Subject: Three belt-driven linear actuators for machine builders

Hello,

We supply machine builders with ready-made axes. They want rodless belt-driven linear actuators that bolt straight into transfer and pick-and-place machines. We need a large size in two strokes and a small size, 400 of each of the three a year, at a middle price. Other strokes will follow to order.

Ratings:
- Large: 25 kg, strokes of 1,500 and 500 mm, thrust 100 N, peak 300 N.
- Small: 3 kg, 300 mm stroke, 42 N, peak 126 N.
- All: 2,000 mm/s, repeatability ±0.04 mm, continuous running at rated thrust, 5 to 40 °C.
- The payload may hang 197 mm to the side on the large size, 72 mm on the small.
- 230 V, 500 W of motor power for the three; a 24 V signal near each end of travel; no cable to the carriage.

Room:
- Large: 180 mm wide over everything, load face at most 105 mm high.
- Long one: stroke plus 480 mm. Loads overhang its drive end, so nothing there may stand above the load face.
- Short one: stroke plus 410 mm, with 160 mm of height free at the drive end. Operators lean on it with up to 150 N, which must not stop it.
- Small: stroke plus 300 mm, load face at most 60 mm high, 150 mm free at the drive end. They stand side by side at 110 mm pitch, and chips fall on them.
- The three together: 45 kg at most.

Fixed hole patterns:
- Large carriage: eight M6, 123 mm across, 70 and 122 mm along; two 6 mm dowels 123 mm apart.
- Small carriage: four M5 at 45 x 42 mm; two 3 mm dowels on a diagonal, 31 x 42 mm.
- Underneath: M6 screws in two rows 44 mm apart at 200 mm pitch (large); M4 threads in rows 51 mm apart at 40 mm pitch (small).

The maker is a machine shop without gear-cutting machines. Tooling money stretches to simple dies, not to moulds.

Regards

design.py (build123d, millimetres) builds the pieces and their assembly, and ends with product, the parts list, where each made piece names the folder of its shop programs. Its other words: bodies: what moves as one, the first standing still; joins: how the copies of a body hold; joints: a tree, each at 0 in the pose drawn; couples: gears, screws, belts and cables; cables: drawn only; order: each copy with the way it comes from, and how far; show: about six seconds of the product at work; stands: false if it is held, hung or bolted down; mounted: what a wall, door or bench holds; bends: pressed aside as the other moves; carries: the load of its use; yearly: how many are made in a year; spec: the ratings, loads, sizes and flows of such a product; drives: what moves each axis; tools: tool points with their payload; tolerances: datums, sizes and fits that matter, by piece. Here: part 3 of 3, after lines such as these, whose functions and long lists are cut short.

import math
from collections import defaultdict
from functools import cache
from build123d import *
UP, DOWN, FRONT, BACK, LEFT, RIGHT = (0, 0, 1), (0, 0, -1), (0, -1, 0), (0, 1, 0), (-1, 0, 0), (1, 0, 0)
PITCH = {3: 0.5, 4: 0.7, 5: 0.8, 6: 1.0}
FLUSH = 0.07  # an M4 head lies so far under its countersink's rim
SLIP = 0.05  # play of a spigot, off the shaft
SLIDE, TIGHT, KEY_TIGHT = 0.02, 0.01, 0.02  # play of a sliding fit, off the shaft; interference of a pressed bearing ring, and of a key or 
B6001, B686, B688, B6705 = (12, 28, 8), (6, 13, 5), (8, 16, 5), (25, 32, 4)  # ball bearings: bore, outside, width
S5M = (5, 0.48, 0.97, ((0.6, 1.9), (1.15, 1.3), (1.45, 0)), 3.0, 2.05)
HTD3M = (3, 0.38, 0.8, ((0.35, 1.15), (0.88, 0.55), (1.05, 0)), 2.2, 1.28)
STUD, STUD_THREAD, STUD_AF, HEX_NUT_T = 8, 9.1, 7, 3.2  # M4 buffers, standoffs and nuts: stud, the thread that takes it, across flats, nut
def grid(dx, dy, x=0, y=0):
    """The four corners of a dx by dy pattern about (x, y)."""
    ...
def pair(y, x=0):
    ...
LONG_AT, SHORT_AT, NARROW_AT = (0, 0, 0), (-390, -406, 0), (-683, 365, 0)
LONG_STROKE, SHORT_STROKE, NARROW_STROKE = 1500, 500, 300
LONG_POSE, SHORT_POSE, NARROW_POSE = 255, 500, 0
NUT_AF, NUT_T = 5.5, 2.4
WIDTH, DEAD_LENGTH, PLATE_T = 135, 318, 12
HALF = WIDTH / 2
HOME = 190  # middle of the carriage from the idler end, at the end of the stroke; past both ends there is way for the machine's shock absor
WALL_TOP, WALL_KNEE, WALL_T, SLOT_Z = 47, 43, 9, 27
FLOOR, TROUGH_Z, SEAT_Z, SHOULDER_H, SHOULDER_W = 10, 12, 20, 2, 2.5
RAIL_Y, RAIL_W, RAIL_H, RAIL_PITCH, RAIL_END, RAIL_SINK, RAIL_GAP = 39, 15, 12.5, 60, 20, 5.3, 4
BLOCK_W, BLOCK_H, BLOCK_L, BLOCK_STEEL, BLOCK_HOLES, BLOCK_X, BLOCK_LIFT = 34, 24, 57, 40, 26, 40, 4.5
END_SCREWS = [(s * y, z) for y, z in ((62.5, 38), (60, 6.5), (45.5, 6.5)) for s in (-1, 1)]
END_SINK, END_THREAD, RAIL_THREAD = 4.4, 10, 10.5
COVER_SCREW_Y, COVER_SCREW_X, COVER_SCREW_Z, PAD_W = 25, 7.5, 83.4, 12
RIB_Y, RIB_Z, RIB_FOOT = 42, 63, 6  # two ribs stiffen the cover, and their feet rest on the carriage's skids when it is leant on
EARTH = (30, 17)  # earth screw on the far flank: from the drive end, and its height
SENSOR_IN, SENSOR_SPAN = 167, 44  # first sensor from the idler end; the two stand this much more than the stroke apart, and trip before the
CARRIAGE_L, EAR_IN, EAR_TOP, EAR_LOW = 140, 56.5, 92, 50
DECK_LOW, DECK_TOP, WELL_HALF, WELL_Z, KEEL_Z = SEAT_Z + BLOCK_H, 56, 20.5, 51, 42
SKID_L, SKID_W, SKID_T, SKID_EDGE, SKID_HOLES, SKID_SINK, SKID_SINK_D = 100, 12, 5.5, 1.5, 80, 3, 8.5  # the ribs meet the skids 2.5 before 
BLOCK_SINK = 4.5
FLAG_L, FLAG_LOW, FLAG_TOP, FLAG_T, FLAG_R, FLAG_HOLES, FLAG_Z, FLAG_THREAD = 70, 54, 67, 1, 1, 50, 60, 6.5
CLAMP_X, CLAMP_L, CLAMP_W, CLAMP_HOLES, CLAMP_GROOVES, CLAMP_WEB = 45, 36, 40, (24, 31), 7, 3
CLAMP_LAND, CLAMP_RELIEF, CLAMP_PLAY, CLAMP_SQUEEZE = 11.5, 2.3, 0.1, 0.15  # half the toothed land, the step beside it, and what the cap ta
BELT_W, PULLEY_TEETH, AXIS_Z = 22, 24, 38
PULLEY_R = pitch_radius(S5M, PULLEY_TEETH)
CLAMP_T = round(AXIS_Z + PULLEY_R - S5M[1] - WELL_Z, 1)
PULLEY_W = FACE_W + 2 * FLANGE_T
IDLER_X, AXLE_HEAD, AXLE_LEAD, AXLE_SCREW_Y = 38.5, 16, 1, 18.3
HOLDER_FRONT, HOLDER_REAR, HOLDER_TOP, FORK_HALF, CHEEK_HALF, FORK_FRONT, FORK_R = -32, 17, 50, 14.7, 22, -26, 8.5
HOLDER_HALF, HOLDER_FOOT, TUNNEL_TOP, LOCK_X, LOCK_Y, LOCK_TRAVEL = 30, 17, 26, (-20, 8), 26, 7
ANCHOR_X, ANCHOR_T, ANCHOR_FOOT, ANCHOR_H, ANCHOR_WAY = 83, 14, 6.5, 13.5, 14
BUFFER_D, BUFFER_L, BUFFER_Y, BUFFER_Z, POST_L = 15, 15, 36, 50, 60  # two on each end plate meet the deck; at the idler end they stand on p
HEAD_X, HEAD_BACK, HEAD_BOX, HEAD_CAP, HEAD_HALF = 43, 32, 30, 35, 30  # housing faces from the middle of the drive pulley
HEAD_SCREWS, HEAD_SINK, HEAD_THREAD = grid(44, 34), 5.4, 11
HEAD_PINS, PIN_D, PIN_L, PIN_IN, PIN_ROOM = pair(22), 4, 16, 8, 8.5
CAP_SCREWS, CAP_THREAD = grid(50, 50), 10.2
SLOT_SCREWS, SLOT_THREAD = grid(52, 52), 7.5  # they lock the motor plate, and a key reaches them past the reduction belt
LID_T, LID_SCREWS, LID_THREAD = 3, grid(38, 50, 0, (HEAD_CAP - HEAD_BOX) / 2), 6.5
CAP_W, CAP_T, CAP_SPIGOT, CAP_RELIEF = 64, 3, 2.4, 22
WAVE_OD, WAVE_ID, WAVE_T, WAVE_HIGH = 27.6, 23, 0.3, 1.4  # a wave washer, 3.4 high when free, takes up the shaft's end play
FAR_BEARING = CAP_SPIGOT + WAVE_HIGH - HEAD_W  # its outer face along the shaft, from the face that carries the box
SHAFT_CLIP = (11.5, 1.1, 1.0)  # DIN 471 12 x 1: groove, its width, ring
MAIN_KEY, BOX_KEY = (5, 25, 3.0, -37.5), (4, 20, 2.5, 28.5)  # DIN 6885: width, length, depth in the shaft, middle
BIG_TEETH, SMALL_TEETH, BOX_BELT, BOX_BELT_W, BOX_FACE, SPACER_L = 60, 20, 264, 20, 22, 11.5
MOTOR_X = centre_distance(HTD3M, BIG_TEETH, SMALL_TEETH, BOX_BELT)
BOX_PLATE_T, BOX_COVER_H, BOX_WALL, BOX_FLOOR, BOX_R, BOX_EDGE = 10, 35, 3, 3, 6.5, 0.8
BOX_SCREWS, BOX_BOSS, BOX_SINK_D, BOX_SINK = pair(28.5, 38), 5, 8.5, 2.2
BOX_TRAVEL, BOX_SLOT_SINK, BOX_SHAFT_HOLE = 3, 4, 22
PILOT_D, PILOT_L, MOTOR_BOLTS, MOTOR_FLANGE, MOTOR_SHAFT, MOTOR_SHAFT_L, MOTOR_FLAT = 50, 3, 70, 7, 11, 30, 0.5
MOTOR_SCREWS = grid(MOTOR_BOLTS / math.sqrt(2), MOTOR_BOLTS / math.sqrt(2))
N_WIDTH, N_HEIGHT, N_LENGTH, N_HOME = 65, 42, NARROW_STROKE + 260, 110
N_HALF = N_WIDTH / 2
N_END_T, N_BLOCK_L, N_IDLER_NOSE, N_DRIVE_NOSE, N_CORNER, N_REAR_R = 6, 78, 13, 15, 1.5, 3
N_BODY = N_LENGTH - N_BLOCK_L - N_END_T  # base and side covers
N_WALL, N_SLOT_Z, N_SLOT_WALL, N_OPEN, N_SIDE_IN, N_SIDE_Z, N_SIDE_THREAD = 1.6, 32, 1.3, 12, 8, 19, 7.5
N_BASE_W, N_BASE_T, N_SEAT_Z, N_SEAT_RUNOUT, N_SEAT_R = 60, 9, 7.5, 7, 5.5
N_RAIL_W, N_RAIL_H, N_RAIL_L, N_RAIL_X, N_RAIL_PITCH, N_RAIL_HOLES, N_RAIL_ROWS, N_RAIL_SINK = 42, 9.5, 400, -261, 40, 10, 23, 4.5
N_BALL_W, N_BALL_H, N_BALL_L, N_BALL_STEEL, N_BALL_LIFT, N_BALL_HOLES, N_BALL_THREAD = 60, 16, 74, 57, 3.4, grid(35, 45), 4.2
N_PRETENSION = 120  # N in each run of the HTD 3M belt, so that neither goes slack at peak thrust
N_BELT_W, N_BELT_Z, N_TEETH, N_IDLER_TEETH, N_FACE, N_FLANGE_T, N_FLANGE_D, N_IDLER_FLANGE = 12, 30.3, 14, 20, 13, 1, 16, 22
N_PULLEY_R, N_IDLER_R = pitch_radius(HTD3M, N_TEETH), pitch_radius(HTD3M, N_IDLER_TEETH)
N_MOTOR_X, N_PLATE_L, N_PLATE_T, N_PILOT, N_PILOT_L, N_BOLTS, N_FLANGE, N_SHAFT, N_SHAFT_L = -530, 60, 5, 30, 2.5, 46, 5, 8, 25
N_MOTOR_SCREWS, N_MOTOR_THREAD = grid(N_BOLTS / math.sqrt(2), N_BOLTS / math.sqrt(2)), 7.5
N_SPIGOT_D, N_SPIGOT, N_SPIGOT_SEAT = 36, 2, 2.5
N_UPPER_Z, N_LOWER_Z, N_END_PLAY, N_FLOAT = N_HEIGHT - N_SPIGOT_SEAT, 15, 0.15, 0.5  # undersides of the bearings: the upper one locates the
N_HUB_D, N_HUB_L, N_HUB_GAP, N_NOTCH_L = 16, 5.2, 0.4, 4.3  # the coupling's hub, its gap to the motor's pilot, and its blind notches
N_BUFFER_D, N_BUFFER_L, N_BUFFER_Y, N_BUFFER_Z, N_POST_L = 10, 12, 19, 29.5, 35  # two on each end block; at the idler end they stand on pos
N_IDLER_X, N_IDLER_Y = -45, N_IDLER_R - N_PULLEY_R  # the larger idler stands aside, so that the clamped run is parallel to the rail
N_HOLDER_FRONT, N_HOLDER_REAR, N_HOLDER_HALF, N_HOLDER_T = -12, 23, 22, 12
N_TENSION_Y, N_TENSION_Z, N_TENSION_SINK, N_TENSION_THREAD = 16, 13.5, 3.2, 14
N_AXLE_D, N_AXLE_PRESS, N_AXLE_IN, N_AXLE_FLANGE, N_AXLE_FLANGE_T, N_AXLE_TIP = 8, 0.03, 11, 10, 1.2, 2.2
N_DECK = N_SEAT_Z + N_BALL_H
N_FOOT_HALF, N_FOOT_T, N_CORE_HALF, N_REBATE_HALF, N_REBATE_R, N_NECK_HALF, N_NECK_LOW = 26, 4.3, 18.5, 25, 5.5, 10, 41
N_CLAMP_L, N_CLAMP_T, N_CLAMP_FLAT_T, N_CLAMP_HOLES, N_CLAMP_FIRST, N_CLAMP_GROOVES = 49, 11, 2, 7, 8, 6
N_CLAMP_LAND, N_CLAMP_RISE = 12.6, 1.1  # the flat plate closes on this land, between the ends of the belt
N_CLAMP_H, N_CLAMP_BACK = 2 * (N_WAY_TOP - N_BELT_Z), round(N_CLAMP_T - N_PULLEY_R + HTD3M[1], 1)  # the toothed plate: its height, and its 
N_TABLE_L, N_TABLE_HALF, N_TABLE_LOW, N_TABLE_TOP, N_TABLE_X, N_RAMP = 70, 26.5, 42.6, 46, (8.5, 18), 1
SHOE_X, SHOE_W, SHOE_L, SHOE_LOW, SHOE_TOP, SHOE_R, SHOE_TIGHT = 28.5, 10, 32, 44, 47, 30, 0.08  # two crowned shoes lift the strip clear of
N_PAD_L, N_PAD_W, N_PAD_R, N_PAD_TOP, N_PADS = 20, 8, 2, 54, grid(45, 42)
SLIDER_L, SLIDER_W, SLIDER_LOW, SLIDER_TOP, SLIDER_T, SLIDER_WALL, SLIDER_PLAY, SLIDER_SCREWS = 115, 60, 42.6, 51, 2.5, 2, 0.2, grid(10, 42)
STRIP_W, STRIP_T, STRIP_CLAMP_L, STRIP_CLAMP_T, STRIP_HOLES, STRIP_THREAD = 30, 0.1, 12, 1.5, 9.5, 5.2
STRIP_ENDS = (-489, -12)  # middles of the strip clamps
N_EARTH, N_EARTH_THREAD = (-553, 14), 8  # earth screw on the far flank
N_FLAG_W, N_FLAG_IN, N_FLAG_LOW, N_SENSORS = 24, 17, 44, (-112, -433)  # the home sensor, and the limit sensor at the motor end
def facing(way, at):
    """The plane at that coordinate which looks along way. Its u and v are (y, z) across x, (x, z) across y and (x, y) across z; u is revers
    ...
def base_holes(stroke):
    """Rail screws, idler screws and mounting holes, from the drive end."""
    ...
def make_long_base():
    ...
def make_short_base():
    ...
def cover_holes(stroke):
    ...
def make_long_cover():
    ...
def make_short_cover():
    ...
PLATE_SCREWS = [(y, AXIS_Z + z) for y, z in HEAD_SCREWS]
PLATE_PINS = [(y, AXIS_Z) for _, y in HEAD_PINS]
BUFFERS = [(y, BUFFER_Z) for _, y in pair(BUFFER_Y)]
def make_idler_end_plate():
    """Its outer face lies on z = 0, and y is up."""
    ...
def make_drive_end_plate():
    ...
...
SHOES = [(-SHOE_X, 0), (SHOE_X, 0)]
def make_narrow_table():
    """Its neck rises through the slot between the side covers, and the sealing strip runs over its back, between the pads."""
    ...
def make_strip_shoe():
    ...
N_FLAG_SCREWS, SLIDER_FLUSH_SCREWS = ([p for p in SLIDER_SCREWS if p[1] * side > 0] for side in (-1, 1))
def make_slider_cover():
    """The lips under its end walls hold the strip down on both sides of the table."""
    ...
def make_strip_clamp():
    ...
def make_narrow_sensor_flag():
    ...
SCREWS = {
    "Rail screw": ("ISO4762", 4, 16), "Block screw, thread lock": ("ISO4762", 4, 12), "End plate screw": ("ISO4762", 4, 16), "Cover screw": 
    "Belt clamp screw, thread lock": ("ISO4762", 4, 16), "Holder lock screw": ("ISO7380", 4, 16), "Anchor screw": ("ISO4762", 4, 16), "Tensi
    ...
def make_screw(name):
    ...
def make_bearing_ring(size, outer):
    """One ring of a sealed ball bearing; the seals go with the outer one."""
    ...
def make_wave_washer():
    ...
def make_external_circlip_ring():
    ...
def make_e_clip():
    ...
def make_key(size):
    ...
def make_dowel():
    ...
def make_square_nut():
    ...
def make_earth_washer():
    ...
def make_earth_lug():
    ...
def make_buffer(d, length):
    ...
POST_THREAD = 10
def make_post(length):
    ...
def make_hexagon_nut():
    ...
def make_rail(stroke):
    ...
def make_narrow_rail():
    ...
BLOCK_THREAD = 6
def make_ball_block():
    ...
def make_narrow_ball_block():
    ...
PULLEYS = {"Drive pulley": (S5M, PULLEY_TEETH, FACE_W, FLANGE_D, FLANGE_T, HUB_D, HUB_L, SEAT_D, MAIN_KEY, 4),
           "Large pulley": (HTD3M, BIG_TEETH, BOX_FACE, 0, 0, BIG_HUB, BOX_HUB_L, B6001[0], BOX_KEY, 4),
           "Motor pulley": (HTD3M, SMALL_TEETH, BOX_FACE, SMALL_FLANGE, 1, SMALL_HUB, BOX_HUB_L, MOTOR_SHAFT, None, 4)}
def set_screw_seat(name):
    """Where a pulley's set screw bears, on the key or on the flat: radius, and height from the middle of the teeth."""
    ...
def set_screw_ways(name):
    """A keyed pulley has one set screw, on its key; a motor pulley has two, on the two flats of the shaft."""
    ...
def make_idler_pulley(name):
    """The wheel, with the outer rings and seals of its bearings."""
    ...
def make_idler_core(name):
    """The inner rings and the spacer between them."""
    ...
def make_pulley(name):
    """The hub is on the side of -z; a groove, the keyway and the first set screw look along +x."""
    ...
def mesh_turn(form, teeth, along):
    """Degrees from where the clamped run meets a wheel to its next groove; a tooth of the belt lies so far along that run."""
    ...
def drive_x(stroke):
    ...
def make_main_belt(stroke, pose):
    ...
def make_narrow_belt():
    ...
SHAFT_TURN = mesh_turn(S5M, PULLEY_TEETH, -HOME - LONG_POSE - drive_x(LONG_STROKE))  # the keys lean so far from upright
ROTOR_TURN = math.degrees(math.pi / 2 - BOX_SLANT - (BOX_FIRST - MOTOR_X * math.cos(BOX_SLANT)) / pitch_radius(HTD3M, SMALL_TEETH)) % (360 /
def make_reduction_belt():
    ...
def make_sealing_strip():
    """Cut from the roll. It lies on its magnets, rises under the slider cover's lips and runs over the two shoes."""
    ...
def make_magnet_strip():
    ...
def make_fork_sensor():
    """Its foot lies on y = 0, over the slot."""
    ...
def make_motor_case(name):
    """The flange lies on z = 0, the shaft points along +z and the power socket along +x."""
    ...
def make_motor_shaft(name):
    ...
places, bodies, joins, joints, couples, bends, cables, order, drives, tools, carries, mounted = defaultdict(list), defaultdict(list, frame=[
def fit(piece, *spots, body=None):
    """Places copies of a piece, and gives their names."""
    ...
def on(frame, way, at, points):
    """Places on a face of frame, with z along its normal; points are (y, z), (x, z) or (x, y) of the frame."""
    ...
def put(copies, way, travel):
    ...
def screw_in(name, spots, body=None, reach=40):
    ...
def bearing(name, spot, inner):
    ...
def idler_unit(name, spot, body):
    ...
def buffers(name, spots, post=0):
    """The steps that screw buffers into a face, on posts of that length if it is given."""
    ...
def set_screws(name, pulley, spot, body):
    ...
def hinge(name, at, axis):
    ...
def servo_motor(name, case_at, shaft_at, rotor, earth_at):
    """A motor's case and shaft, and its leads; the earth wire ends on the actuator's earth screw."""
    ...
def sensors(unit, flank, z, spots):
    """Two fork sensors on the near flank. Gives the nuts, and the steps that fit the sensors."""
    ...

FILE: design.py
def wide_axis(name, at, stroke, pose, side, motor_way, motor_turn, cover_screw):
    """One actuator of size 135. side: the flank that has the transmission box; motor_way: where the motor lies from the drive shaft."""
    unit, length, key = Pos(at), stroke + DEAD_LENGTH, name.lower()
    slide, shaft, rotor, idler = f"{key} carriage", f"{key} drive shaft", f"{key} rotor", f"{key} idler"
    body, car = unit * Pos(PLATE_T - length, 0, 0), unit * Pos(-HOME - pose, 0, 0)
    head = unit * Pos(drive_x(stroke), 0, AXIS_Z) * Rot(90 + 90 * side, 0, 0)
    out, back, lid_up = (0, side, 0), (0, -side, 0), -side
    face = unit.position + Vector(drive_x(stroke), side * HEAD_BOX, AXIS_Z)
    box = Plane(face, motor_way, out).location
    spindle = Plane(face, Vector(UP).rotate(Axis.Y, SHAFT_TURN), out).location
    rail_screws, floor_screws, _ = base_holes(stroke)

    # Guides and carriage
    base_copy = fit(f"{name} base", body)
    nuts, sensor_steps = sensors(unit, HALF, SLOT_Z, (-SENSOR_IN, -SENSOR_IN - stroke - SENSOR_SPAN))
    carriage = fit("Carriage", car, body=slide)
    order.extend([
        put(base_copy, UP, 50),
        put(fit(f"{name} rail", *[body * Pos(RAIL_GAP, y, SEAT_Z) for y in (-RAIL_Y, RAIL_Y)]), UP, 50),
        screw_in("Rail screw", on(body, "+Z", SEAT_Z + RAIL_H - RAIL_SINK, rail_screws)),
        put(fit("Ball block", *on(car, "+Z", SEAT_Z, BLOCK_PLACES), body=slide), RIGHT, HOME + pose + CARRIAGE_L),
        put(carriage, UP, 50),
        screw_in("Block screw, thread lock", on(car, "+Z", DECK_TOP - BLOCK_SINK, BLOCK_SCREWS), slide),
        put(fit("Cover skid", *on(car, "+Z", DECK_TOP, pair(RIB_Y)), body=slide), UP, 50),
        screw_in("Skid screw, thread lock", on(car, "+Z", DECK_TOP + SKID_T - SKID_SINK, SKID_SCREWS), slide),
        put(nuts, RIGHT, length)])

    # Drive head
    housing, pulley_at = fit("Drive housing", head), spindle * Pos(0, 0, -HEAD_BOX)
    pulley, shaft_copy = fit("Drive pulley", pulley_at, body=shaft), fit("Drive shaft", spindle, body=shaft)
    key_at = [spindle * Pos(crown - size[2], 0, size[3]) * Rot(0, 90, 0) for size, crown in KEYWAYS]
    main_key = fit("Drive key", key_at[0], body=shaft)
    near, far = (bearing("Shaft bearing", spindle * Pos(0, 0, z), inner=shaft) for z in (-B6001[2], FAR_BEARING))
    clip = fit("Shaft circlip", spindle * Pos(0, 0, FAR_BEARING - SHAFT_CLIP[2]), body=shaft)
    dowels = fit("Housing dowel", *on(head, "+X", HEAD_X - PIN_IN, [(y, z) for z, y in HEAD_PINS]))
    plate = unit * facing("+X", -length).location

    def lid(up):
        spot = head * Pos(0, LID_MIDDLE, up * lid_up * HEAD_HALF) * Rot(90 - 90 * up * lid_up, 0, 0)
        return put(fit("Housing lid", spot), (0, 0, up), 20), screw_in("Lid screw", on(spot, "+Z", LID_T, LID_HOLES))

    order.extend([
        {"group": f"{key} head", "steps": [
            put(housing, UP, 20), *lid(-1), put(dowels, RIGHT, 30), put(fit("Drive end plate", plate), RIGHT, 30),
            screw_in("Housing screw", on(plate, "+Z", PLATE_T - HEAD_SINK, PLATE_SCREWS)), *buffers("Buffer", on(plate, "+Z", PLATE_T, BUFFERS))]},
        put([f"@{key} head"], LEFT, 60),
        screw_in("End plate screw", on(plate, "-Z", END_SINK, END_SCREWS)),
        {"group": f"{key} shaft", "steps": [put(shaft_copy, UP, 20), put(main_key, Plane(key_at[0]).z_dir, 20)]},
        put(pulley, UP, 70), put([f"@{key} shaft"], out, 110), put(near, out, 60), put(far, back, 30), put(clip, back, 20),
        *set_screws("Pulley set screw, thread lock", "Drive pulley", pulley_at, shaft),
        put(fit("Wave washer", spindle * Pos(0, 0, FAR_BEARING - WAVE_HIGH)), back, 20),
        put(fit("Bearing cap", head * facing("-Y", HEAD_CAP + CAP_T).location), back, 20),
        screw_in("Cap screw", on(head, "+Y", HEAD_CAP + CAP_T, CAP_SCREWS))])
    joins.extend([[main_key[0], shaft_copy[0], "press"], [clip[0], shaft_copy[0], "snap"], *[[ring[0], shaft_copy[0], "press"] for ring in (near, far)], *[[d, housing[0], "press"] for d in dowels]])

    # Idler and tensioner
    fork = unit * Pos(-IDLER_X, 0, 0)
    across = fork * Pos(0, 0, AXIS_Z) * Rot(-90, 0, 0)
    wheel = across * Rot(0, 0, mesh_turn(S5M, PULLEY_TEETH, IDLER_X - HOME - pose) - 90)
    wheel_copy = idler_unit("Idler", wheel, idler)
    anchor, axle_screw = unit * Pos(-ANCHOR_X, 0, FLOOR), "Axle set screw, thread lock"
    order.extend([
        {"group": f"{key} fork", "steps": [
            put(fit("Idler holder", fork), UP, 20), put(fit("Idler collar", across * Pos(0, 0, PULLEY_W / 2)), FRONT, 60), put(wheel_copy, UP, 50),
            put(fit("Idler axle", across * Pos(0, 0, -CHEEK_HALF)), FRONT, 60),
            screw_in(axle_screw, on(fork, "+X", AXLE_HEAD_R + SCREWS[axle_screw][2], [(-AXLE_SCREW_Y, AXIS_Z)]))]},
        put([f"@{key} fork"], UP, 60),
        put(fit("Tension anchor", anchor), UP, 70),
        screw_in("Anchor screw", on(anchor, "+Z", ANCHOR_FOOT, pair(LOCK_Y))),
        screw_in("Tension screw", on(fork * Pos(0, 0, FLOOR), "-X", HOLDER_FRONT - SCREWS["Tension screw"][2], TENSION), reach=5),
        put(fit("Tension lock nut", *on(anchor, "-X", -ANCHOR_T / 2, TENSION)), LEFT, 15)])

    # Main belt
    clamps = [(x, 0) for x in (-CLAMP_X, CLAMP_X)]
    toothed = fit("Toothed clamp plate", *on(car, "+Z", WELL_Z, clamps), body=slide)
    belt = fit(f"{name} belt", unit * Pos(drive_x(stroke), 0, AXIS_Z) * Rot(90, 0, 0))
    step_z = WELL_Z + CLAMP_T - CLAMP_RELIEF
    caps = fit("Clamp cap", *on(car, "+Z", step_z, clamps), body=slide)
    order.extend([
        put(toothed, UP, 60), {"put": belt, "in_place": "threaded"}, put(caps, UP, 60),
        screw_in("Belt clamp screw, thread lock", on(car, "+Z", step_z + CLAMP_LEG + CLAMP_WEB, CLAMP_SCREWS), slide),
        screw_in("Holder lock screw", on(body, "+Z", HOLDER_FOOT, floor_screws[:4])), *lid(1)])
    bends.extend([belt[0], clamp] for clamp in toothed + caps)

    # Motor and reduction
    motor_at, belt_z = box * Pos(MOTOR_X, 0, 0), SPACER_L + BOX_FACE / 2
    motor = servo_motor(f"{name} motor", motor_at * Rot(0, 0, motor_turn), motor_at * Rot(0, 0, ROTOR_TURN), rotor, body * Plane((EARTH[0], HALF, EARTH[1]), LEFT, BACK).location)
    small_at, large_at = motor_at * Pos(0, 0, belt_z) * Rot(0, 0, ROTOR_TURN), spindle * Pos(0, 0, belt_z) * Rot(180, 0, 0)
    small, large = fit("Motor pulley", small_at, body=rotor), fit("Large pulley", large_at, body=shaft)
    box_key, box_belt = fit("Reduction key", key_at[1], body=shaft), fit("Reduction belt", box * Pos(0, 0, belt_z))
    order.extend([
        put(fit("Motor plate", box), out, 60),
        screw_in("Motor plate screw, thread lock", on(box, "+Z", BOX_PLATE_T - BOX_SLOT_SINK, SLOT_SCREWS)),  # tightened once the belt is on and taut
        {"group": f"{key} motor", "steps": [put(motor, UP, 20), put(small, out, 50), *set_screws("Pulley set screw, thread lock", "Motor pulley", small_at, rotor)]},
        put([f"@{key} motor"], back, 60),
        screw_in("Motor screw, thread lock", on(motor_at, "-Z", -MOTOR_FLANGE, MOTOR_SCREWS), reach=100),
        put(fit("Shaft spacer", spindle, body=shaft), out, 60), put(box_key, Plane(key_at[1]).z_dir, 20),
        {"put": box_belt, "in_place": "wound"},  # it is endless: hooked over the motor pulley's flange while it is slack
        put(large, out, 50),  # it has no flanges, and slides into the belt as it goes onto its shaft
        *set_screws("Pulley set screw, thread lock", "Large pulley", large_at, shaft),
        put(fit("Transmission cover", box * Pos(0, 0, BOX_PLATE_T)), out, 50),
        screw_in("Box screw", on(box, "+Z", BOX_PLATE_T + BOX_COVER_H - BOX_SINK, BOX_SCREWS))])
    joins.append([box_key[0], shaft_copy[0], "press"])

    # Closing up
    end = unit * facing("-X", 0).location
    order.extend([
        {"group": f"{key} end", "steps": [put(fit("Idler end plate", end), UP, 20), *buffers("Buffer", on(end, "+Z", PLATE_T, BUFFERS), POST_L)]},
        put([f"@{key} end"], RIGHT, POST_L + 40), screw_in("End plate screw", on(end, "-Z", END_SINK, END_SCREWS)),
        put(fit(f"{name} cover", body), UP, 60), screw_in(cover_screw, on(body, "+Z", COVER_SCREW_Z - FLUSH, cover_holes(stroke))),
        *sensor_steps, put(fit("Sensor flag", car * Pos(0, -HALF, 0), body=slide), UP, 60), screw_in("Flag screw, thread lock", on(car, "-Y", -HALF - FLAG_T, FLAG_SCREWS), slide)])

    top = list((car * Pos(0, 0, EAR_TOP)).position)
    joints.append({"name": f"{key} axis", "type": "slide", "on": "frame", "moves": slide, "at": top, "axis": RIGHT, "range": [pose - stroke, pose]})
    for part, spot in ((shaft, spindle), (rotor, motor_at), (idler, wheel)):
        hinge(part, spot, BACK)
    couples.extend([{"follows": shaft, "drive": f"{key} axis", "ratio": math.degrees(1 / PULLEY_R), "between": [pulley[0], toothed[0]], "belt": belt[0]},
                    {"follows": rotor, "drive": shaft, "ratio": BIG_TEETH / SMALL_TEETH, "between": [small[0], large[0]], "belt": box_belt[0]},
                    {"follows": idler, "drive": shaft, "ratio": 1, "between": [wheel_copy[0], pulley[0]], "belt": belt[0]}])
    drives.append({"joint": f"{key} axis", "by": motor, "rated": 100, "peak": 300, "speed": 2000})
    tools.append({"on": carriage[0], "at": top, "payload_kg": 25})
    carries.append({"on": carriage, "newtons": 250})
    mounted.extend(base_copy)


def narrow_axis():
    """The actuator of size 65."""
    unit, slide, rotor, idler = Pos(NARROW_AT), "narrow carriage", "narrow rotor", "narrow idler"
    car = unit * Pos(-N_HOME - NARROW_POSE, 0, 0)

    # Guide and end blocks
    base_copy, middle_x = fit("Narrow base", unit), -N_HOME - NARROW_POSE
    order.extend([
        put(base_copy, UP, 50),
        put(fit("Narrow rail", unit * Pos(N_RAIL_X - N_RAIL_L / 2, 0, N_SEAT_Z)), UP, 30),
        screw_in("Narrow rail screw", on(unit, "+Z", N_SEAT_Z + N_RAIL_H - N_RAIL_SINK, N_RAIL_SCREWS)),
        put(fit("Narrow ball block", car * Pos(0, 0, N_SEAT_Z), body=slide), RIGHT, N_HOME + NARROW_POSE + N_BALL_L),
        {"group": "narrow head", "steps": [put(fit("Narrow drive block", unit), UP, 20), *buffers("Narrow buffer", on(unit, "+X", N_BODY_END + N_DRIVE_NOSE, N_BUFFERS))]},
        put(["@narrow head"], UP, 50)])

    # Idler
    holder = unit * Pos(N_IDLER_X, 0, N_BASE_T)
    axle_at = holder * Pos(0, N_IDLER_Y, N_HOLDER_T)
    wheel = unit * Pos(N_IDLER_X, N_IDLER_Y, N_BELT_Z) * Rot(0, 0, mesh_turn(HTD3M, N_IDLER_TEETH, middle_x + N_CLAMP_FIRST - N_IDLER_X) - 90)
    holder_copy, axle, wheel_copy = fit("Narrow idler holder", holder), fit("Narrow idler axle", axle_at), idler_unit("Narrow idler", wheel, idler)
    clip = fit("Narrow idler clip", axle_at * Pos(0, 0, N_AXLE_CLIP))
    order.extend([
        {"group": "narrow fork", "steps": [put(holder_copy, UP, 20), put(axle, UP, 30), put(wheel_copy, UP, 30), put(clip, BACK, 15)]},
        put(["@narrow fork"], UP, 50),
        {"group": "narrow end", "steps": [put(fit("Narrow idler block", unit), UP, 20), *buffers("Narrow buffer", on(unit, "-X", -N_END_T - N_IDLER_NOSE, N_BUFFERS), N_POST_L)]},
        put(["@narrow end"], UP, 50),
        screw_in("Narrow base screw", on(unit, "-Z", FLUSH, N_NOSE_SCREWS)),
        screw_in("Narrow tension screw", on(unit, "+X", -N_TENSION_SINK, N_TENSION))])
    joins.extend([[axle[0], holder_copy[0], "press"], [clip[0], axle[0], "snap"]])

    # Motor, belt and carriage
    motor_at = unit * Pos(N_MOTOR_X, 0, N_HEIGHT + N_PLATE_T) * Rot(0, 180, 0)
    shaft_at = motor_at * Rot(0, 0, -90 - mesh_turn(HTD3M, N_TEETH, middle_x - N_CLAMP_FIRST - N_MOTOR_X))
    motor = servo_motor("Narrow motor", motor_at, shaft_at, rotor, unit * Plane((N_EARTH[0], N_HALF, N_EARTH[1]), UP, BACK).location)
    pulley_at, slant = shaft_at * Pos(0, 0, N_HEIGHT + N_PLATE_T - N_BELT_Z) * Rot(180, 0, 0), math.degrees(math.atan2(N_IDLER_Y, N_IDLER_X - N_MOTOR_X))
    pulley, belt = fit("Narrow motor pulley", pulley_at, body=rotor), fit("Narrow belt", unit * Pos(N_MOTOR_X, 0, N_BELT_Z) * Rot(0, 0, slant) * Rot(180, 0, 0))
    upper, lower = (bearing(f"Narrow {end} bearing", pulley_at * Pos(0, 0, z), inner=rotor) for end, z in (("upper", N_UPPER_SHOULDER), ("lower", N_PULLEY_END)))
    cushions = fit("Narrow coupling cushion", *on(pulley_at, "+Z", N_CUP_IN, CUSHION_PLACES), body=rotor)
    hub_at, hub_screw = shaft_at * Pos(0, 0, N_PILOT_L + N_HUB_GAP), "Narrow set screw, thread lock"
    hub_screws = [screw_in(hub_screw, on(hub_at, way, N_SHAFT / 2 - MOTOR_FLAT + SCREWS[hub_screw][2], [(0, N_HUB_L / 2)]), rotor) for way in N_HUB_WAYS]
    clamp = on(car, "-Y", N_CLAMP_BACK, [(0, N_BELT_Z)])[0]
    land = clamp * Pos(0, 0, N_CLAMP_T + N_CLAMP_RISE)
    toothed, flat = fit("Narrow toothed clamp plate", clamp, body=slide), fit("Narrow flat clamp plate", land, body=slide)
    table, shoes = fit("Narrow table", car, body=slide), fit("Strip shoe", *on(car, "+Z", SHOE_LOW, SHOES), body=slide)
    clamp_screws = screw_in("Narrow clamp screw, thread lock", on(land, "+Z", N_CLAMP_FLAT_T, N_CLAMP_SCREWS), slide)
    table_screws = screw_in("Table screw, thread lock", on(car, "+Z", N_TABLE_TOP - FLUSH, N_TABLE_SCREWS), slide)
    order.extend([
        {"group": "narrow pulley", "steps": [put(pulley, UP, 20), put(upper, UP, 20), put(cushions, UP, 20), put(lower, DOWN, 20)]},
        put(["@narrow pulley"], UP, 50),
        put(fit("Narrow motor plate", motor_at), UP, 20),
        {"group": "narrow motor", "steps": [put(motor, UP, 20), put(fit("Narrow coupling hub", hub_at, body=rotor), DOWN, 40), *hub_screws]},
        put(["@narrow motor"], UP, 50),  # the hub plugs in between the greased cushions
        screw_in("Narrow motor screw, thread lock", on(motor_at, "-Z", -N_FLANGE, N_MOTOR_SCREWS), reach=90),
        {"put": belt, "in_place": "threaded"},  # pushed in along the wall of the pulley's room, it comes out on the other side
        put(toothed, UP, 30), put(flat, FRONT, 30), clamp_screws,  # the clamp is closed in the open, on top of the ball block
        put(fit("Narrow carriage", car, body=slide), UP, 40),
        screw_in("Narrow block screw, thread lock", on(car, "+Z", N_DECK + N_FOOT_T, N_BALL_HOLES), slide),
        {"group": "narrow table", "steps": [put(table, UP, 20), put(shoes, UP, 20)]},
        put(["@narrow table"], UP, 30), table_screws,
        screw_in("Narrow lock screw", on(unit, "+Z", N_BASE_T + N_HOLDER_T, N_LOCK_SCREWS))])
    joins.extend([copy, pulley[0], "press"] for copy in (upper[0], lower[0], *cushions))
    joins.extend([copy, table[0], "press"] for copy in shoes)
    bends.extend([belt[0], copy] for copy in toothed + flat + clamp_screws["put"])

    # Covers, strip and sensors
    flanks = [unit * Pos(-N_END_T - N_BODY / 2, 0, 0) * Rot(0, 0, turn) for turn in (180, 0)]
    covers, magnets = fit("Narrow side cover", *flanks), fit("Magnet strip", *[flank * Pos(0, N_OPEN, N_HEIGHT) for flank in flanks])
    nuts, sensor_steps = sensors(unit, N_HALF, N_SLOT_Z, N_SENSORS)
    strip, slider = fit("Sealing strip", unit), fit("Slider cover", car, body=slide)
    sides = [(x, N_SIDE_Z) for x in N_SIDE_X]
    order.extend([
        {"group": "narrow near flank", "steps": [put(covers[:1], UP, 20), put(magnets[:1], UP, 10), put(nuts, RIGHT, N_BODY)]},
        {"group": "narrow far flank", "steps": [put(covers[1:], UP, 20), put(magnets[1:], UP, 10)]},
        put(["@narrow near flank"], FRONT, 40), put(["@narrow far flank"], BACK, 40),
        screw_in("Side cover screw", on(unit, "-Y", -N_HALF, sides)), screw_in("Side cover screw", on(unit, "+Y", N_HALF, sides)),
        put(strip, UP, 30), put(slider, UP, 30), screw_in("Flush slider screw, thread lock", on(car, "+Z", SLIDER_TOP, SLIDER_FLUSH_SCREWS), slide),
        put(fit("Strip clamp", *[unit * Pos(x, 0, N_HEIGHT + STRIP_T) for x in STRIP_ENDS]), UP, 20),  # the strip finds its length in its slots before it is clamped
        screw_in("Strip screw", on(unit, "+Z", N_HEIGHT + STRIP_T + STRIP_CLAMP_T, [p for x in STRIP_ENDS for p in pair(STRIP_HOLES, x)])),
        *sensor_steps, put(fit("Narrow sensor flag", car, body=slide), UP, 20),
        screw_in("Slider screw, thread lock", on(car, "+Z", SLIDER_TOP + FLAG_T, N_FLAG_SCREWS), slide)])
    joins.extend([magnet, cover_copy, "glue"] for magnet, cover_copy in zip(magnets, covers))

    top = list((car * Pos(0, 0, N_PAD_TOP)).position)
    joints.append({"name": "narrow axis", "type": "slide", "on": "frame", "moves": slide, "at": top, "axis": RIGHT, "range": [NARROW_POSE - NARROW_STROKE, NARROW_POSE]})
    hinge(rotor, motor_at, UP)
    hinge(idler, wheel, UP)
    couples.extend([{"follows": rotor, "drive": "narrow axis", "ratio": math.degrees(1 / N_PULLEY_R), "between": [pulley[0], toothed[0]], "belt": belt[0]},
                    {"follows": idler, "drive": rotor, "ratio": N_TEETH / N_IDLER_TEETH, "between": [wheel_copy[0], pulley[0]], "belt": belt[0]}])
    bends.extend([strip[0], lifter] for lifter in table + table_screws["put"] + shoes + slider)
    drives.append({"joint": "narrow axis", "by": motor, "rated": 42, "peak": 126, "speed": 2000})
    tools.append({"on": table[0], "at": top, "payload_kg": 3})
    carries.append({"on": table, "newtons": 30})
    mounted.extend(base_copy)


wide_axis("Long", LONG_AT, LONG_STROKE, LONG_POSE, -1, LEFT, 0, "Cover screw")
wide_axis("Short", SHORT_AT, SHORT_STROKE, SHORT_POSE, 1, UP, -90, "Black cover screw")
narrow_axis()

if __name__ == "__main__":
    assembly = Compound(children=[
        *[at * make_long_base() for at in places["Long base"]],  # Long base
        *[at * make_short_base() for at in places["Short base"]],  # Short base
        *[at * make_long_cover() for at in places["Long cover"]],  # Long cover
        *[at * make_short_cover() for at in places["Short cover"]],  # Short cover
        *[at * make_idler_end_plate() for at in places["Idler end plate"]],  # Idler end plate
        *[at * make_drive_end_plate() for at in places["Drive end plate"]],  # Drive end plate
        *[at * make_carriage() for at in places["Carriage"]],  # Carriage
        *[at * make_cover_skid() for at in places["Cover skid"]],  # Cover skid
        *[at * make_toothed_clamp_plate() for at in places["Toothed clamp plate"]],  # Toothed clamp plate
        *[at * make_clamp_cap() for at in places["Clamp cap"]],  # Clamp cap
        *[at * make_sensor_flag() for at in places["Sensor flag"]],  # Sensor flag
        *[at * make_idler_holder() for at in places["Idler holder"]],  # Idler holder
        *[at * make_tension_anchor() for at in places["Tension anchor"]],  # Tension anchor
        *[at * make_idler_collar() for at in places["Idler collar"]],  # Idler collar
        *[at * make_idler_axle() for at in places["Idler axle"]],  # Idler axle
        *[at * make_drive_housing() for at in places["Drive housing"]],  # Drive housing
        *[at * make_housing_lid() for at in places["Housing lid"]],  # Housing lid
        *[at * make_bearing_cap() for at in places["Bearing cap"]],  # Bearing cap
        *[at * make_drive_shaft() for at in places["Drive shaft"]],  # Drive shaft
        *[at * make_shaft_spacer() for at in places["Shaft spacer"]],  # Shaft spacer
        *[at * make_motor_plate() for at in places["Motor plate"]],  # Motor plate
        *[at * make_transmission_cover() for at in places["Transmission cover"]],  # Transmission cover
        *[at * make_narrow_base() for at in places["Narrow base"]],  # Narrow base
        *[at * make_narrow_side_cover() for at in places["Narrow side cover"]],  # Narrow side cover
        *[at * make_narrow_drive_block() for at in places["Narrow drive block"]],  # Narrow drive block
        *[at * make_narrow_idler_block() for at in places["Narrow idler block"]],  # Narrow idler block
        *[at * make_narrow_motor_plate() for at in places["Narrow motor plate"]],  # Narrow motor plate
        *[at * make_narrow_idler_holder() for at in places["Narrow idler holder"]],  # Narrow idler holder
        *[at * make_narrow_idler_axle() for at in places["Narrow idler axle"]],  # Narrow idler axle
        *[at * make_narrow_carriage() for at in places["Narrow carriage"]],  # Narrow carriage
        *[at * make_narrow_toothed_clamp_plate() for at in places["Narrow toothed clamp plate"]],  # Narrow toothed clamp plate
        *[at * make_narrow_flat_clamp_plate() for at in places["Narrow flat clamp plate"]],  # Narrow flat clamp plate
        *[at * make_narrow_table() for at in places["Narrow table"]],  # Narrow table
        *[at * make_strip_shoe() for at in places["Strip shoe"]],  # Strip shoe
        *[at * make_slider_cover() for at in places["Slider cover"]],  # Slider cover
        *[at * make_strip_clamp() for at in places["Strip clamp"]],  # Strip clamp
        *[at * make_narrow_sensor_flag() for at in places["Narrow sensor flag"]],  # Narrow sensor flag
        *[at * make_narrow_motor_pulley() for at in places["Narrow motor pulley"]],  # Narrow motor pulley
        *[at * make_narrow_coupling_hub() for at in places["Narrow coupling hub"]],  # Narrow coupling hub
        *[at * make_narrow_coupling_cushion() for at in places["Narrow coupling cushion"]],  # Narrow coupling cushion
        *[at * make_rail(LONG_STROKE) for at in places["Long rail"]],  # Long rail
        *[at * make_rail(SHORT_STROKE) for at in places["Short rail"]],  # Short rail
        *[at * make_ball_block() for at in places["Ball block"]],  # Ball block
        *[at * make_narrow_rail() for at in places["Narrow rail"]],  # Narrow rail
        *[at * make_narrow_ball_block() for at in places["Narrow ball block"]],  # Narrow ball block
        *[at * make_main_belt(LONG_STROKE, LONG_POSE) for at in places["Long belt"]],  # Long belt
        *[at * make_main_belt(SHORT_STROKE, SHORT_POSE) for at in places["Short belt"]],  # Short belt
        *[at * make_narrow_belt() for at in places["Narrow belt"]],  # Narrow belt
        *[at * make_reduction_belt() for at in places["Reduction belt"]],  # Reduction belt
        *[at * make_pulley("Drive pulley") for at in places["Drive pulley"]],  # Drive pulley

        *[at * make_pulley("Large pulley") for at in places["Large pulley"]],  # Large pulley
        *[at * make_pulley("Motor pulley") for at in places["Motor pulley"]],  # Motor pulley
        *[at * make_idler_pulley("Idler") for at in places["Idler pulley"]],  # Idler pulley
        *[at * make_idler_core("Idler") for at in places["Idler core"]],  # Idler core
        *[at * make_idler_pulley("Narrow idler") for at in places["Narrow idler pulley"]],  # Narrow idler pulley
        *[at * make_idler_core("Narrow idler") for at in places["Narrow idler core"]],  # Narrow idler core
        *[at * make_motor_case("Long motor") for at in places["Long motor"]],  # Long motor
        *[at * make_motor_shaft("Long motor") for at in places["Long motor shaft"]],  # Long motor shaft
        *[at * make_motor_case("Short motor") for at in places["Short motor"]],  # Short motor
        *[at * make_motor_shaft("Short motor") for at in places["Short motor shaft"]],  # Short motor shaft
        *[at * make_motor_case("Narrow motor") for at in places["Narrow motor"]],  # Narrow motor
        *[at * make_motor_shaft("Narrow motor") for at in places["Narrow motor shaft"]],  # Narrow motor shaft
        *[at * make_bearing_ring(B6001, False) for at in places["Shaft bearing inner ring"]],  # Shaft bearing inner ring
        *[at * make_bearing_ring(B6001, True) for at in places["Shaft bearing outer ring"]],  # Shaft bearing outer ring
        *[at * make_bearing_ring(B6705, False) for at in places["Narrow upper bearing inner ring"]],  # Narrow upper bearing inner ring
        *[at * make_bearing_ring(B6705, True) for at in places["Narrow upper bearing outer ring"]],  # Narrow upper bearing outer ring
        *[at * make_bearing_ring(B688, False) for at in places["Narrow lower bearing inner ring"]],  # Narrow lower bearing inner ring
        *[at * make_bearing_ring(B688, True) for at in places["Narrow lower bearing outer ring"]],  # Narrow lower bearing outer ring
        *[at * make_wave_washer() for at in places["Wave washer"]],  # Wave washer
        *[at * make_external_circlip_ring() for at in places["Shaft circlip"]],  # Shaft circlip
        *[at * make_e_clip() for at in places["Narrow idler clip"]],  # Narrow idler clip
        *[at * make_key(MAIN_KEY) for at in places["Drive key"]],  # Drive key
        *[at * make_key(BOX_KEY) for at in places["Reduction key"]],  # Reduction key
        *[at * make_dowel() for at in places["Housing dowel"]],  # Housing dowel
        *[at * make_buffer(BUFFER_D, BUFFER_L) for at in places["Buffer"]],  # Buffer
        *[at * make_buffer(N_BUFFER_D, N_BUFFER_L) for at in places["Narrow buffer"]],  # Narrow buffer
        *[at * make_post(POST_L) for at in places["Buffer post"]],  # Buffer post
        *[at * make_post(N_POST_L) for at in places["Narrow buffer post"]],  # Narrow buffer post
        *[at * make_sealing_strip() for at in places["Sealing strip"]],  # Sealing strip
        *[at * make_magnet_strip() for at in places["Magnet strip"]],  # Magnet strip
        *[at * make_fork_sensor() for at in places["Fork sensor"]],  # Fork sensor
        *[at * make_square_nut() for at in places["Sensor nut"]],  # Sensor nut
        *[at * make_hexagon_nut() for at in places["Tension lock nut"]],  # Tension lock nut
        *[at * make_earth_washer() for at in places["Earth washer"]],  # Earth washer
        *[at * make_earth_lug() for at in places["Earth lug"]],  # Earth lug
        *[at * make_screw("Earth screw") for at in places["Earth screw"]],  # Earth screw
        *[at * make_screw("Rail screw") for at in places["Rail screw"]],  # Rail screw
        *[at * make_screw("Block screw, thread lock") for at in places["Block screw, thread lock"]],  # Block screw, thread lock
        *[at * make_screw("Skid screw, thread lock") for at in places["Skid screw, thread lock"]],  # Skid screw, thread lock
        *[at * make_screw("End plate screw") for at in places["End plate screw"]],  # End plate screw
        *[at * make_screw("Cover screw") for at in places["Cover screw"]],  # Cover screw
        *[at * make_screw("Black cover screw") for at in places["Black cover screw"]],  # Black cover screw
        *[at * make_screw("Belt clamp screw, thread lock") for at in places["Belt clamp screw, thread lock"]],  # Belt clamp screw, thread lock
        *[at * make_screw("Holder lock screw") for at in places["Holder lock screw"]],  # Holder lock screw
        *[at * make_screw("Anchor screw") for at in places["Anchor screw"]],  # Anchor screw
        *[at * make_screw("Tension screw") for at in places["Tension screw"]],  # Tension screw
        *[at * make_screw("Axle set screw, thread lock") for at in places["Axle set screw, thread lock"]],  # Axle set screw, thread lock
        *[at * make_screw("Housing screw") for at in places["Housing screw"]],  # Housing screw
        *[at * make_screw("Cap screw") for at in places["Cap screw"]],  # Cap screw
        *[at * make_screw("Lid screw") for at in places["Lid screw"]],  # Lid screw
        *[at * make_screw("Motor plate screw, thread lock") for at in places["Motor plate screw, thread lock"]],  # Motor plate screw, thread lock
        *[at * make_screw("Motor screw, thread lock") for at in places["Motor screw, thread lock"]],  # Motor screw, thread lock
        *[at * make_screw("Box screw") for at in places["Box screw"]],  # Box screw
        *[at * make_screw("Flag screw, thread lock") for at in places["Flag screw, thread lock"]],  # Flag screw, thread lock
        *[at * make_screw("Pulley set screw, thread lock") for at in places["Pulley set screw, thread lock"]],  # Pulley set screw, thread lock
        *[at * make_screw("Sensor screw") for at in places["Sensor screw"]],  # Sensor screw
        *[at * make_screw("Narrow rail screw") for at in places["Narrow rail screw"]],  # Narrow rail screw
        *[at * make_screw("Narrow block screw, thread lock") for at in places["Narrow block screw, thread lock"]],  # Narrow block screw, thread lock
        *[at * make_screw("Narrow base screw") for at in places["Narrow base screw"]],  # Narrow base screw
        *[at * make_screw("Narrow lock screw") for at in places["Narrow lock screw"]],  # Narrow lock screw
        *[at * make_screw("Narrow tension screw") for at in places["Narrow tension screw"]],  # Narrow tension screw
        *[at * make_screw("Narrow motor screw, thread lock") for at in places["Narrow motor screw, thread lock"]],  # Narrow motor screw, thread lock
        *[at * make_screw("Narrow clamp screw, thread lock") for at in places["Narrow clamp screw, thread lock"]],  # Narrow clamp screw, thread lock
        *[at * make_screw("Table screw, thread lock") for at in places["Table screw, thread lock"]],  # Table screw, thread lock
        *[at * make_screw("Side cover screw") for at in places["Side cover screw"]],  # Side cover screw
        *[at * make_screw("Strip screw") for at in places["Strip screw"]],  # Strip screw
        *[at * make_screw("Slider screw, thread lock") for at in places["Slider screw, thread lock"]],  # Slider screw, thread lock
        *[at * make_screw("Flush slider screw, thread lock") for at in places["Flush slider screw, thread lock"]],  # Flush slider screw, thread lock
        *[at * make_screw("Narrow set screw, thread lock") for at in places["Narrow set screw, thread lock"]],  # Narrow set screw, thread lock
    ])

# ================================================================ the product
PROFILE, PLATE, SHEET, STAINLESS, TURNING_STEEL = "aluminium 6063-T6", "aluminium 6061-T6", "aluminium 5052-H32", "stainless steel 304", "free-cutting steel 11SMnPb30"
ANODISED, GENERAL = "anodised aluminium", "ISO 2768-mK"


def made(material, finish, *names):
    return {name: {"folder": name.lower().replace(" ", "_"), "material": material, "finish": finish} for name in names}


def bought(name, material, finish, grams, **more):
    return {"bought": name, "material": material, "finish": finish, "grams": grams, **more}


def thread(size, start, end, male=False):
    return {"male": male, "d": size, "pitch": PITCH[size], "from": start, "to": end}


def band(at, d, size, **more):
    return {"at": list(at), "d": round(d, 3), "size": size, **more}


def pulley_thread(name):
    radius, z = set_screw_seat(name)
    ends = max(radius, PULLEYS[name][7] / 2), PULLEYS[name][5] / 2
    return [thread(PULLEYS[name][9], *[list(facing(way, r).origin + Vector(0, 0, z)) for r in ends]) for way in set_screw_ways(name)]


def idler_pieces(name, text, grams, core_grams):
    return {f"{name} pulley": bought(text, "aluminium 6061", "aluminium", grams), f"{name} core": bought(text, "bearing steel", "bright steel", core_grams)}


def buffer_pieces(name, d, length, grams, post, post_grams):
    stud = thread(4, (0, 0, 0), (0, 0, -STUD), True)
    return {name: bought(f"urethane buffer {d} x {length}, 90 Shore A, on a steel plate with M4 stud, thread lock", "polyurethane rubber", "black rubber", grams, threads=[stud]),
            f"{name} post": bought(f"male-female hexagon standoff M4 x {post} + {STUD}, {STUD_AF} across flats, steel, thread lock", "steel", "zinc steel", post_grams,
                                   threads=[stud, thread(4, (0, 0, post), (0, 0, post - POST_THREAD))])}


def servo(name, text, grams, shaft_grams):
    return {name: bought(text, "aluminium", "#2b2b2d paint", grams), f"{name} shaft": bought(text, "steel", "bright steel", shaft_grams)}


GUIDE, N_GUIDE = "profile rail 15 x 12.5, blackened, cut to length, with two ball blocks, 7.8 kN each", "profile rail miniature wide 15, 42 x 9.5, 400 long, with long ball block, 8.9 kN"
BRIGHT_SCREWS = ("Earth screw", "End plate screw", "Cover screw", "Cap screw", "Lid screw", "Box screw", "Flag screw, thread lock", "Narrow base screw", "Narrow tension screw", "Side cover screw", "Strip screw",
                 "Slider screw, thread lock", "Flush slider screw, thread lock")
MAIN_BELT = "timing belt S5M, 5 mm pitch, 22 wide, open, polyurethane with steel cords"
pieces = {
    **made(PROFILE, ANODISED, "Long base", "Short base", "Long cover", "Short cover", "Carriage", "Narrow base", "Narrow side cover"),
    **made(PLATE, ANODISED, "Idler end plate", "Drive end plate", "Toothed clamp plate", "Clamp cap", "Idler holder", "Tension anchor", "Drive housing", "Bearing cap",
           "Motor plate", "Transmission cover", "Narrow drive block", "Narrow idler block", "Narrow idler holder", "Narrow carriage", "Narrow toothed clamp plate", "Narrow table"),
    **made(PLATE, "aluminium", "Narrow motor plate"),  # passivated, not anodised: it takes its earth from the motor's flange
    **made(SHEET, ANODISED, "Housing lid"),
    **made(STAINLESS, "stainless steel", "Sensor flag", "Narrow flat clamp plate", "Strip clamp", "Narrow sensor flag"),
    **made(TURNING_STEEL, "blackened steel", "Idler collar", "Shaft spacer"),
    **made("steel C45", "blackened steel", "Drive shaft", "Idler axle"),
    **made("alloy steel 42CrMo4", "blackened steel", "Narrow idler axle"),
    **made("acetal (POM)", "#a4a4a4 plastic", "Slider cover", "Strip shoe"),
    **made("acetal (POM)", "black plastic", "Cover skid"),
    **made(TURNING_STEEL, "blackened steel", "Narrow motor pulley", "Narrow coupling hub"),
    **made("rubber PU", "black rubber", "Narrow coupling cushion"),  # 92 Shore A
    "Long rail": bought(GUIDE, "bearing steel", "blackened steel", 2150),
    "Short rail": bought(GUIDE, "bearing steel", "blackened steel", 950),
    "Ball block": bought(GUIDE, "bearing steel", "blackened steel", 150, threads=[thread(4, (x, y, BLOCK_H), (x, y, BLOCK_H - BLOCK_THREAD)) for x, y in grid(BLOCK_HOLES, BLOCK_HOLES)]),
    "Narrow rail": bought(N_GUIDE, "bearing steel", "ground steel", 1140),
    "Narrow ball block": bought(N_GUIDE, "bearing steel", "ground steel", 215, threads=[thread(4, (x, y, N_BALL_H), (x, y, N_BALL_H - N_BALL_THREAD)) for x, y in N_BALL_HOLES]),
    "Long belt": bought(f"{MAIN_BELT}, 3710 long", "polyurethane rubber", "black rubber", 296, flexible=True),
    "Short belt": bought(f"{MAIN_BELT}, 1710 long", "polyurethane rubber", "black rubber", 136, flexible=True),
    "Narrow belt": bought(f"timing belt HTD 3M, 3 mm pitch, 12 wide, open, neoprene with glass cords, 1008 long, pretension {N_PRETENSION} N a run", "neoprene rubber", "black rubber", 28, flexible=True),
    "Reduction belt": bought("timing belt HTD 3M, 3 mm pitch, 20 wide, endless, neoprene with glass cords, 264 long, 88 teeth", "neoprene rubber", "black rubber", 12, flexible=True),
    "Drive pulley": bought("timing pulley S5M, 24 teeth, 22 mm belt, bore 14, keyway", "aluminium 6061", "aluminium", 73, threads=pulley_thread("Drive pulley")),
    "Large pulley": bought("timing pulley HTD 3M, 60 teeth, 20 mm belt, bore 12, keyway", "aluminium 6061", "aluminium", 143, threads=pulley_thread("Large pulley")),
    "Motor pulley": bought("timing pulley HTD 3M, 20 teeth, 20 mm belt, bore 11", "aluminium 6061", "aluminium", 16, threads=pulley_thread("Motor pulley")),
    **idler_pieces("Idler", "toothed idler pulley S5M, 24 teeth, 22 mm belt, with two sealed ball bearings 6001, bore 12", 58, 22),
    **idler_pieces("Narrow idler", "toothed idler pulley HTD 3M, 20 teeth, 12 mm belt, with two sealed ball bearings 686, bore 6", 9, 3),
    **servo("Long motor", "AC servo motor 230 V 200 W, 0.64 N m, 3000 rpm, 60 mm flange, shaft with two flats, with incremental encoder", 870, 30),
    **servo("Short motor", "AC servo motor 230 V 200 W, 0.64 N m, 3000 rpm, 70 mm flange, shaft with two flats, with incremental encoder", 1170, 30),
    **servo("Narrow motor", "AC servo motor 230 V 100 W, 0.32 N m, 3000 rpm, 40 mm flange, shaft with two flats, with incremental encoder", 455, 16),
    **{f"Shaft bearing {ring} ring": {"bought": "BEARING 6001"} for ring in ("inner", "outer")},
    **{f"Narrow upper bearing {ring} ring": bought("thin section ball bearing 6705, 25 x 32 x 4, radial, sealed, clearance C3, 1.1 kN", "bearing steel", "bright steel", grams)
       for ring, grams in (("inner", 2.8), ("outer", 4.3))},
    **{f"Narrow lower bearing {ring} ring": {"bought": "BEARING 688"} for ring in ("inner", "outer")},
    "Wave washer": bought("wave spring washer for bearing 6001, 27.6 x 23 x 0.3, 40 N", "spring steel", "bright steel", 0.431, flexible=True),
    "Shaft circlip": bought("shaft circlip DIN 471 12 x 1, groove 11.5 x 1.1", "spring steel", "blackened spring steel", 0.496),
    "Narrow idler clip": {"bought": "DIN6799 4"},
    "Drive key": bought("parallel key DIN6885 A 5 x 5 x 25, steel C45", "steel C45", "bright steel", 4.7),
    "Reduction key": bought("parallel key DIN6885 A 4 x 4 x 20, steel C45", "steel C45", "bright steel", 2.4),
    "Housing dowel": {"bought": f"ISO2338 {PIN_D}x{PIN_L}"},
    **buffer_pieces("Buffer", BUFFER_D, BUFFER_L, 6, POST_L, 20),
    **buffer_pieces("Narrow buffer", N_BUFFER_D, N_BUFFER_L, 3, N_POST_L, 11),
    "Tension lock nut": {"bought": "ISO4032 M4"},
    "Sealing strip": bought("stainless cover strip 30 x 0.1, hard-rolled and magnetic, cut from the roll and punched", "stainless spring steel 301", "#a0a0a0 stainless steel", 12, flexible=True),
    "Magnet strip": bought("flexible magnet strip 3 x 1, self-adhesive, cut from the roll", "ferrite-filled rubber", "black rubber", 5, flexible=True),
    "Fork sensor": bought("slot photo sensor, 5 mm gap, 24 V 35 mA, NPN output, with lead", "PBT", "black plastic", 8),
    "Earth washer": bought("serrated lock washer DIN 6798 A 4.3", "spring steel", "zinc steel", 0.14),
    "Earth lug": bought("ring lug DIN 46234 4-2.5, tinned copper", "copper", "tin", 0.8),
    "Sensor nut": bought("square nut DIN 557 M3", "steel", "zinc steel", 0.4, threads=[thread(3, (0, 0, 0), (0, 0, NUT_T))]),
    **{name: {"bought": f"{kind} M{d}x{length}", "finish": "zinc steel" if name in BRIGHT_SCREWS else "black steel"} for name, (kind, d, length) in SCREWS.items()}}

product = {
    "name": "Rodless timing-belt linear actuators, sizes 135 and 65",
    "yearly": 400,
    "pieces": pieces,
    "bodies": dict(bodies),
    "joins": joins,
    "joints": joints,
    "couples": couples,
    "bends": bends,
    "drives": drives,
    "tools": tools,
    "carries": carries,
    # Supply, all from a cabinet that is not part of the actuators:
    # - 230 V AC through breaker, filter and stop contactor to three servo drives; the stop button brakes the axes and then removes their torque.
    # - Each drive feeds its motor's power socket (200 W: 1.5 A, 4.5 A peak; 100 W: 0.9 A, 2.7 A peak) and, with 5 V 0.2 A, its encoder socket. No brakes are fitted.
    # - Each power lead has an earth core; from its socket a green and yellow wire goes on to the earth screw of the actuator.
    # - 24 V DC, 35 mA each, to the six fork sensors; each three-core lead below takes its NPN output to the drive's home or limit input.
    "cables": cables,
    "order": order,
    "show": [{"move": {"long axis": LONG_POSE - LONG_STROKE, "short axis": SHORT_STROKE, "narrow axis": -NARROW_STROKE}, "seconds": 2},
             {"move": {"long axis": LONG_POSE, "short axis": SHORT_STROKE / 2, "narrow axis": -NARROW_STROKE / 3}, "seconds": 2.2},
             {"move": {"long axis": 0, "short axis": 0, "narrow axis": 0}, "seconds": 1.5}],
    "tolerances": {
        "Drive housing": {"general": GENERAL, "datums": [[HEAD_X, HEAD_CAP - 2, 0]], "features": [
            *[band((HEAD_X - PIN_IN / 2, y, z), PIN_D - KEY_TIGHT, "H7", position=0.03) for z, y in HEAD_PINS],
            *[band((0, y, 0), B6001[1], "H7") for y in (B6001[2] / 2 - HEAD_BOX, HEAD_CAP - B6001[2] / 2)]]},
        "Drive end plate": {"general": GENERAL, "datums": [[0, AXIS_Z, 0]], "features": [band((x, y, PIN_IN / 2), PIN_D + SLIP, "H7", position=0.03) for x, y in PLATE_PINS]},
        "Drive shaft": {"general": GENERAL, "features": [band((0, 0, z + B6001[2] / 2), 2 * JOURNAL_R, "js5") for z in (FAR_BEARING, -B6001[2])]},
        "Idler holder": {"general": GENERAL, "features": [band((0, -AXLE_SCREW_Y, AXIS_Z), AXLE_HEAD, "H7"), band((0, (COLLAR_END + CHEEK_HALF) / 2, AXIS_Z), B6001[0], "H7")]},
        "Idler axle": {"general": GENERAL, "features": [band((0, 0, AXLE_SHOULDER / 2), 2 * AXLE_HEAD_R, "js6"), band((0, 0, AXLE_L / 2), 2 * AXLE_R, "js6")]},
        "Narrow drive block": {"general": GENERAL, "features": [band((N_MOTOR_X, 0, N_LOWER_Z + B688[2] / 2), B688[1], "H7"), band((N_MOTOR_X, 0, N_HEIGHT - N_SPIGOT / 2), N_SPIGOT_D, "H7")]},
        "Narrow motor plate": {"general": GENERAL, "features": [band((0, 0, N_PILOT_L / 2), N_PILOT, "H7"), band((0, 0, N_PLATE_T), B6705[1], "H7"),
                                                                band((0, 0, N_PLATE_T + N_SPIGOT / 2), N_SPIGOT_D - SLIDE, "js7")]},
        "Narrow motor pulley": {"general": GENERAL, "features": [band((0, 0, N_UPPER_SHOULDER + B6705[2] / 2), 2 * N_UPPER_R, "js5"), band((0, 0, N_PULLEY_END + B688[2] / 2), 2 * N_LOWER_R, "js5")]},
        "Narrow idler holder": {"general": GENERAL, "features": [band((0, N_IDLER_Y, N_HOLDER_T / 2), N_AXLE_D, "H7")]},
        "Narrow idler axle": {"general": GENERAL, "features": [band((0, 0, -N_AXLE_IN / 2), 2 * N_PRESS_R, "js5"), band((0, 0, N_AXLE_CLIP / 2), 2 * N_PIN_R, "js5")]}},
    "stands": False,
    "mounted": mounted,
    "spec": {"grams": 39000, "volts": 230, "watts": 500,
             "loads": [{"on": tool["on"], "newtons": round(9.81 * tool["payload_kg"]), "way": DOWN, "at": list(Vector(tool["at"]) + Vector(0, overhang, 0))}
                       for tool, overhang in zip(tools[1:], (197, 72))]},
}
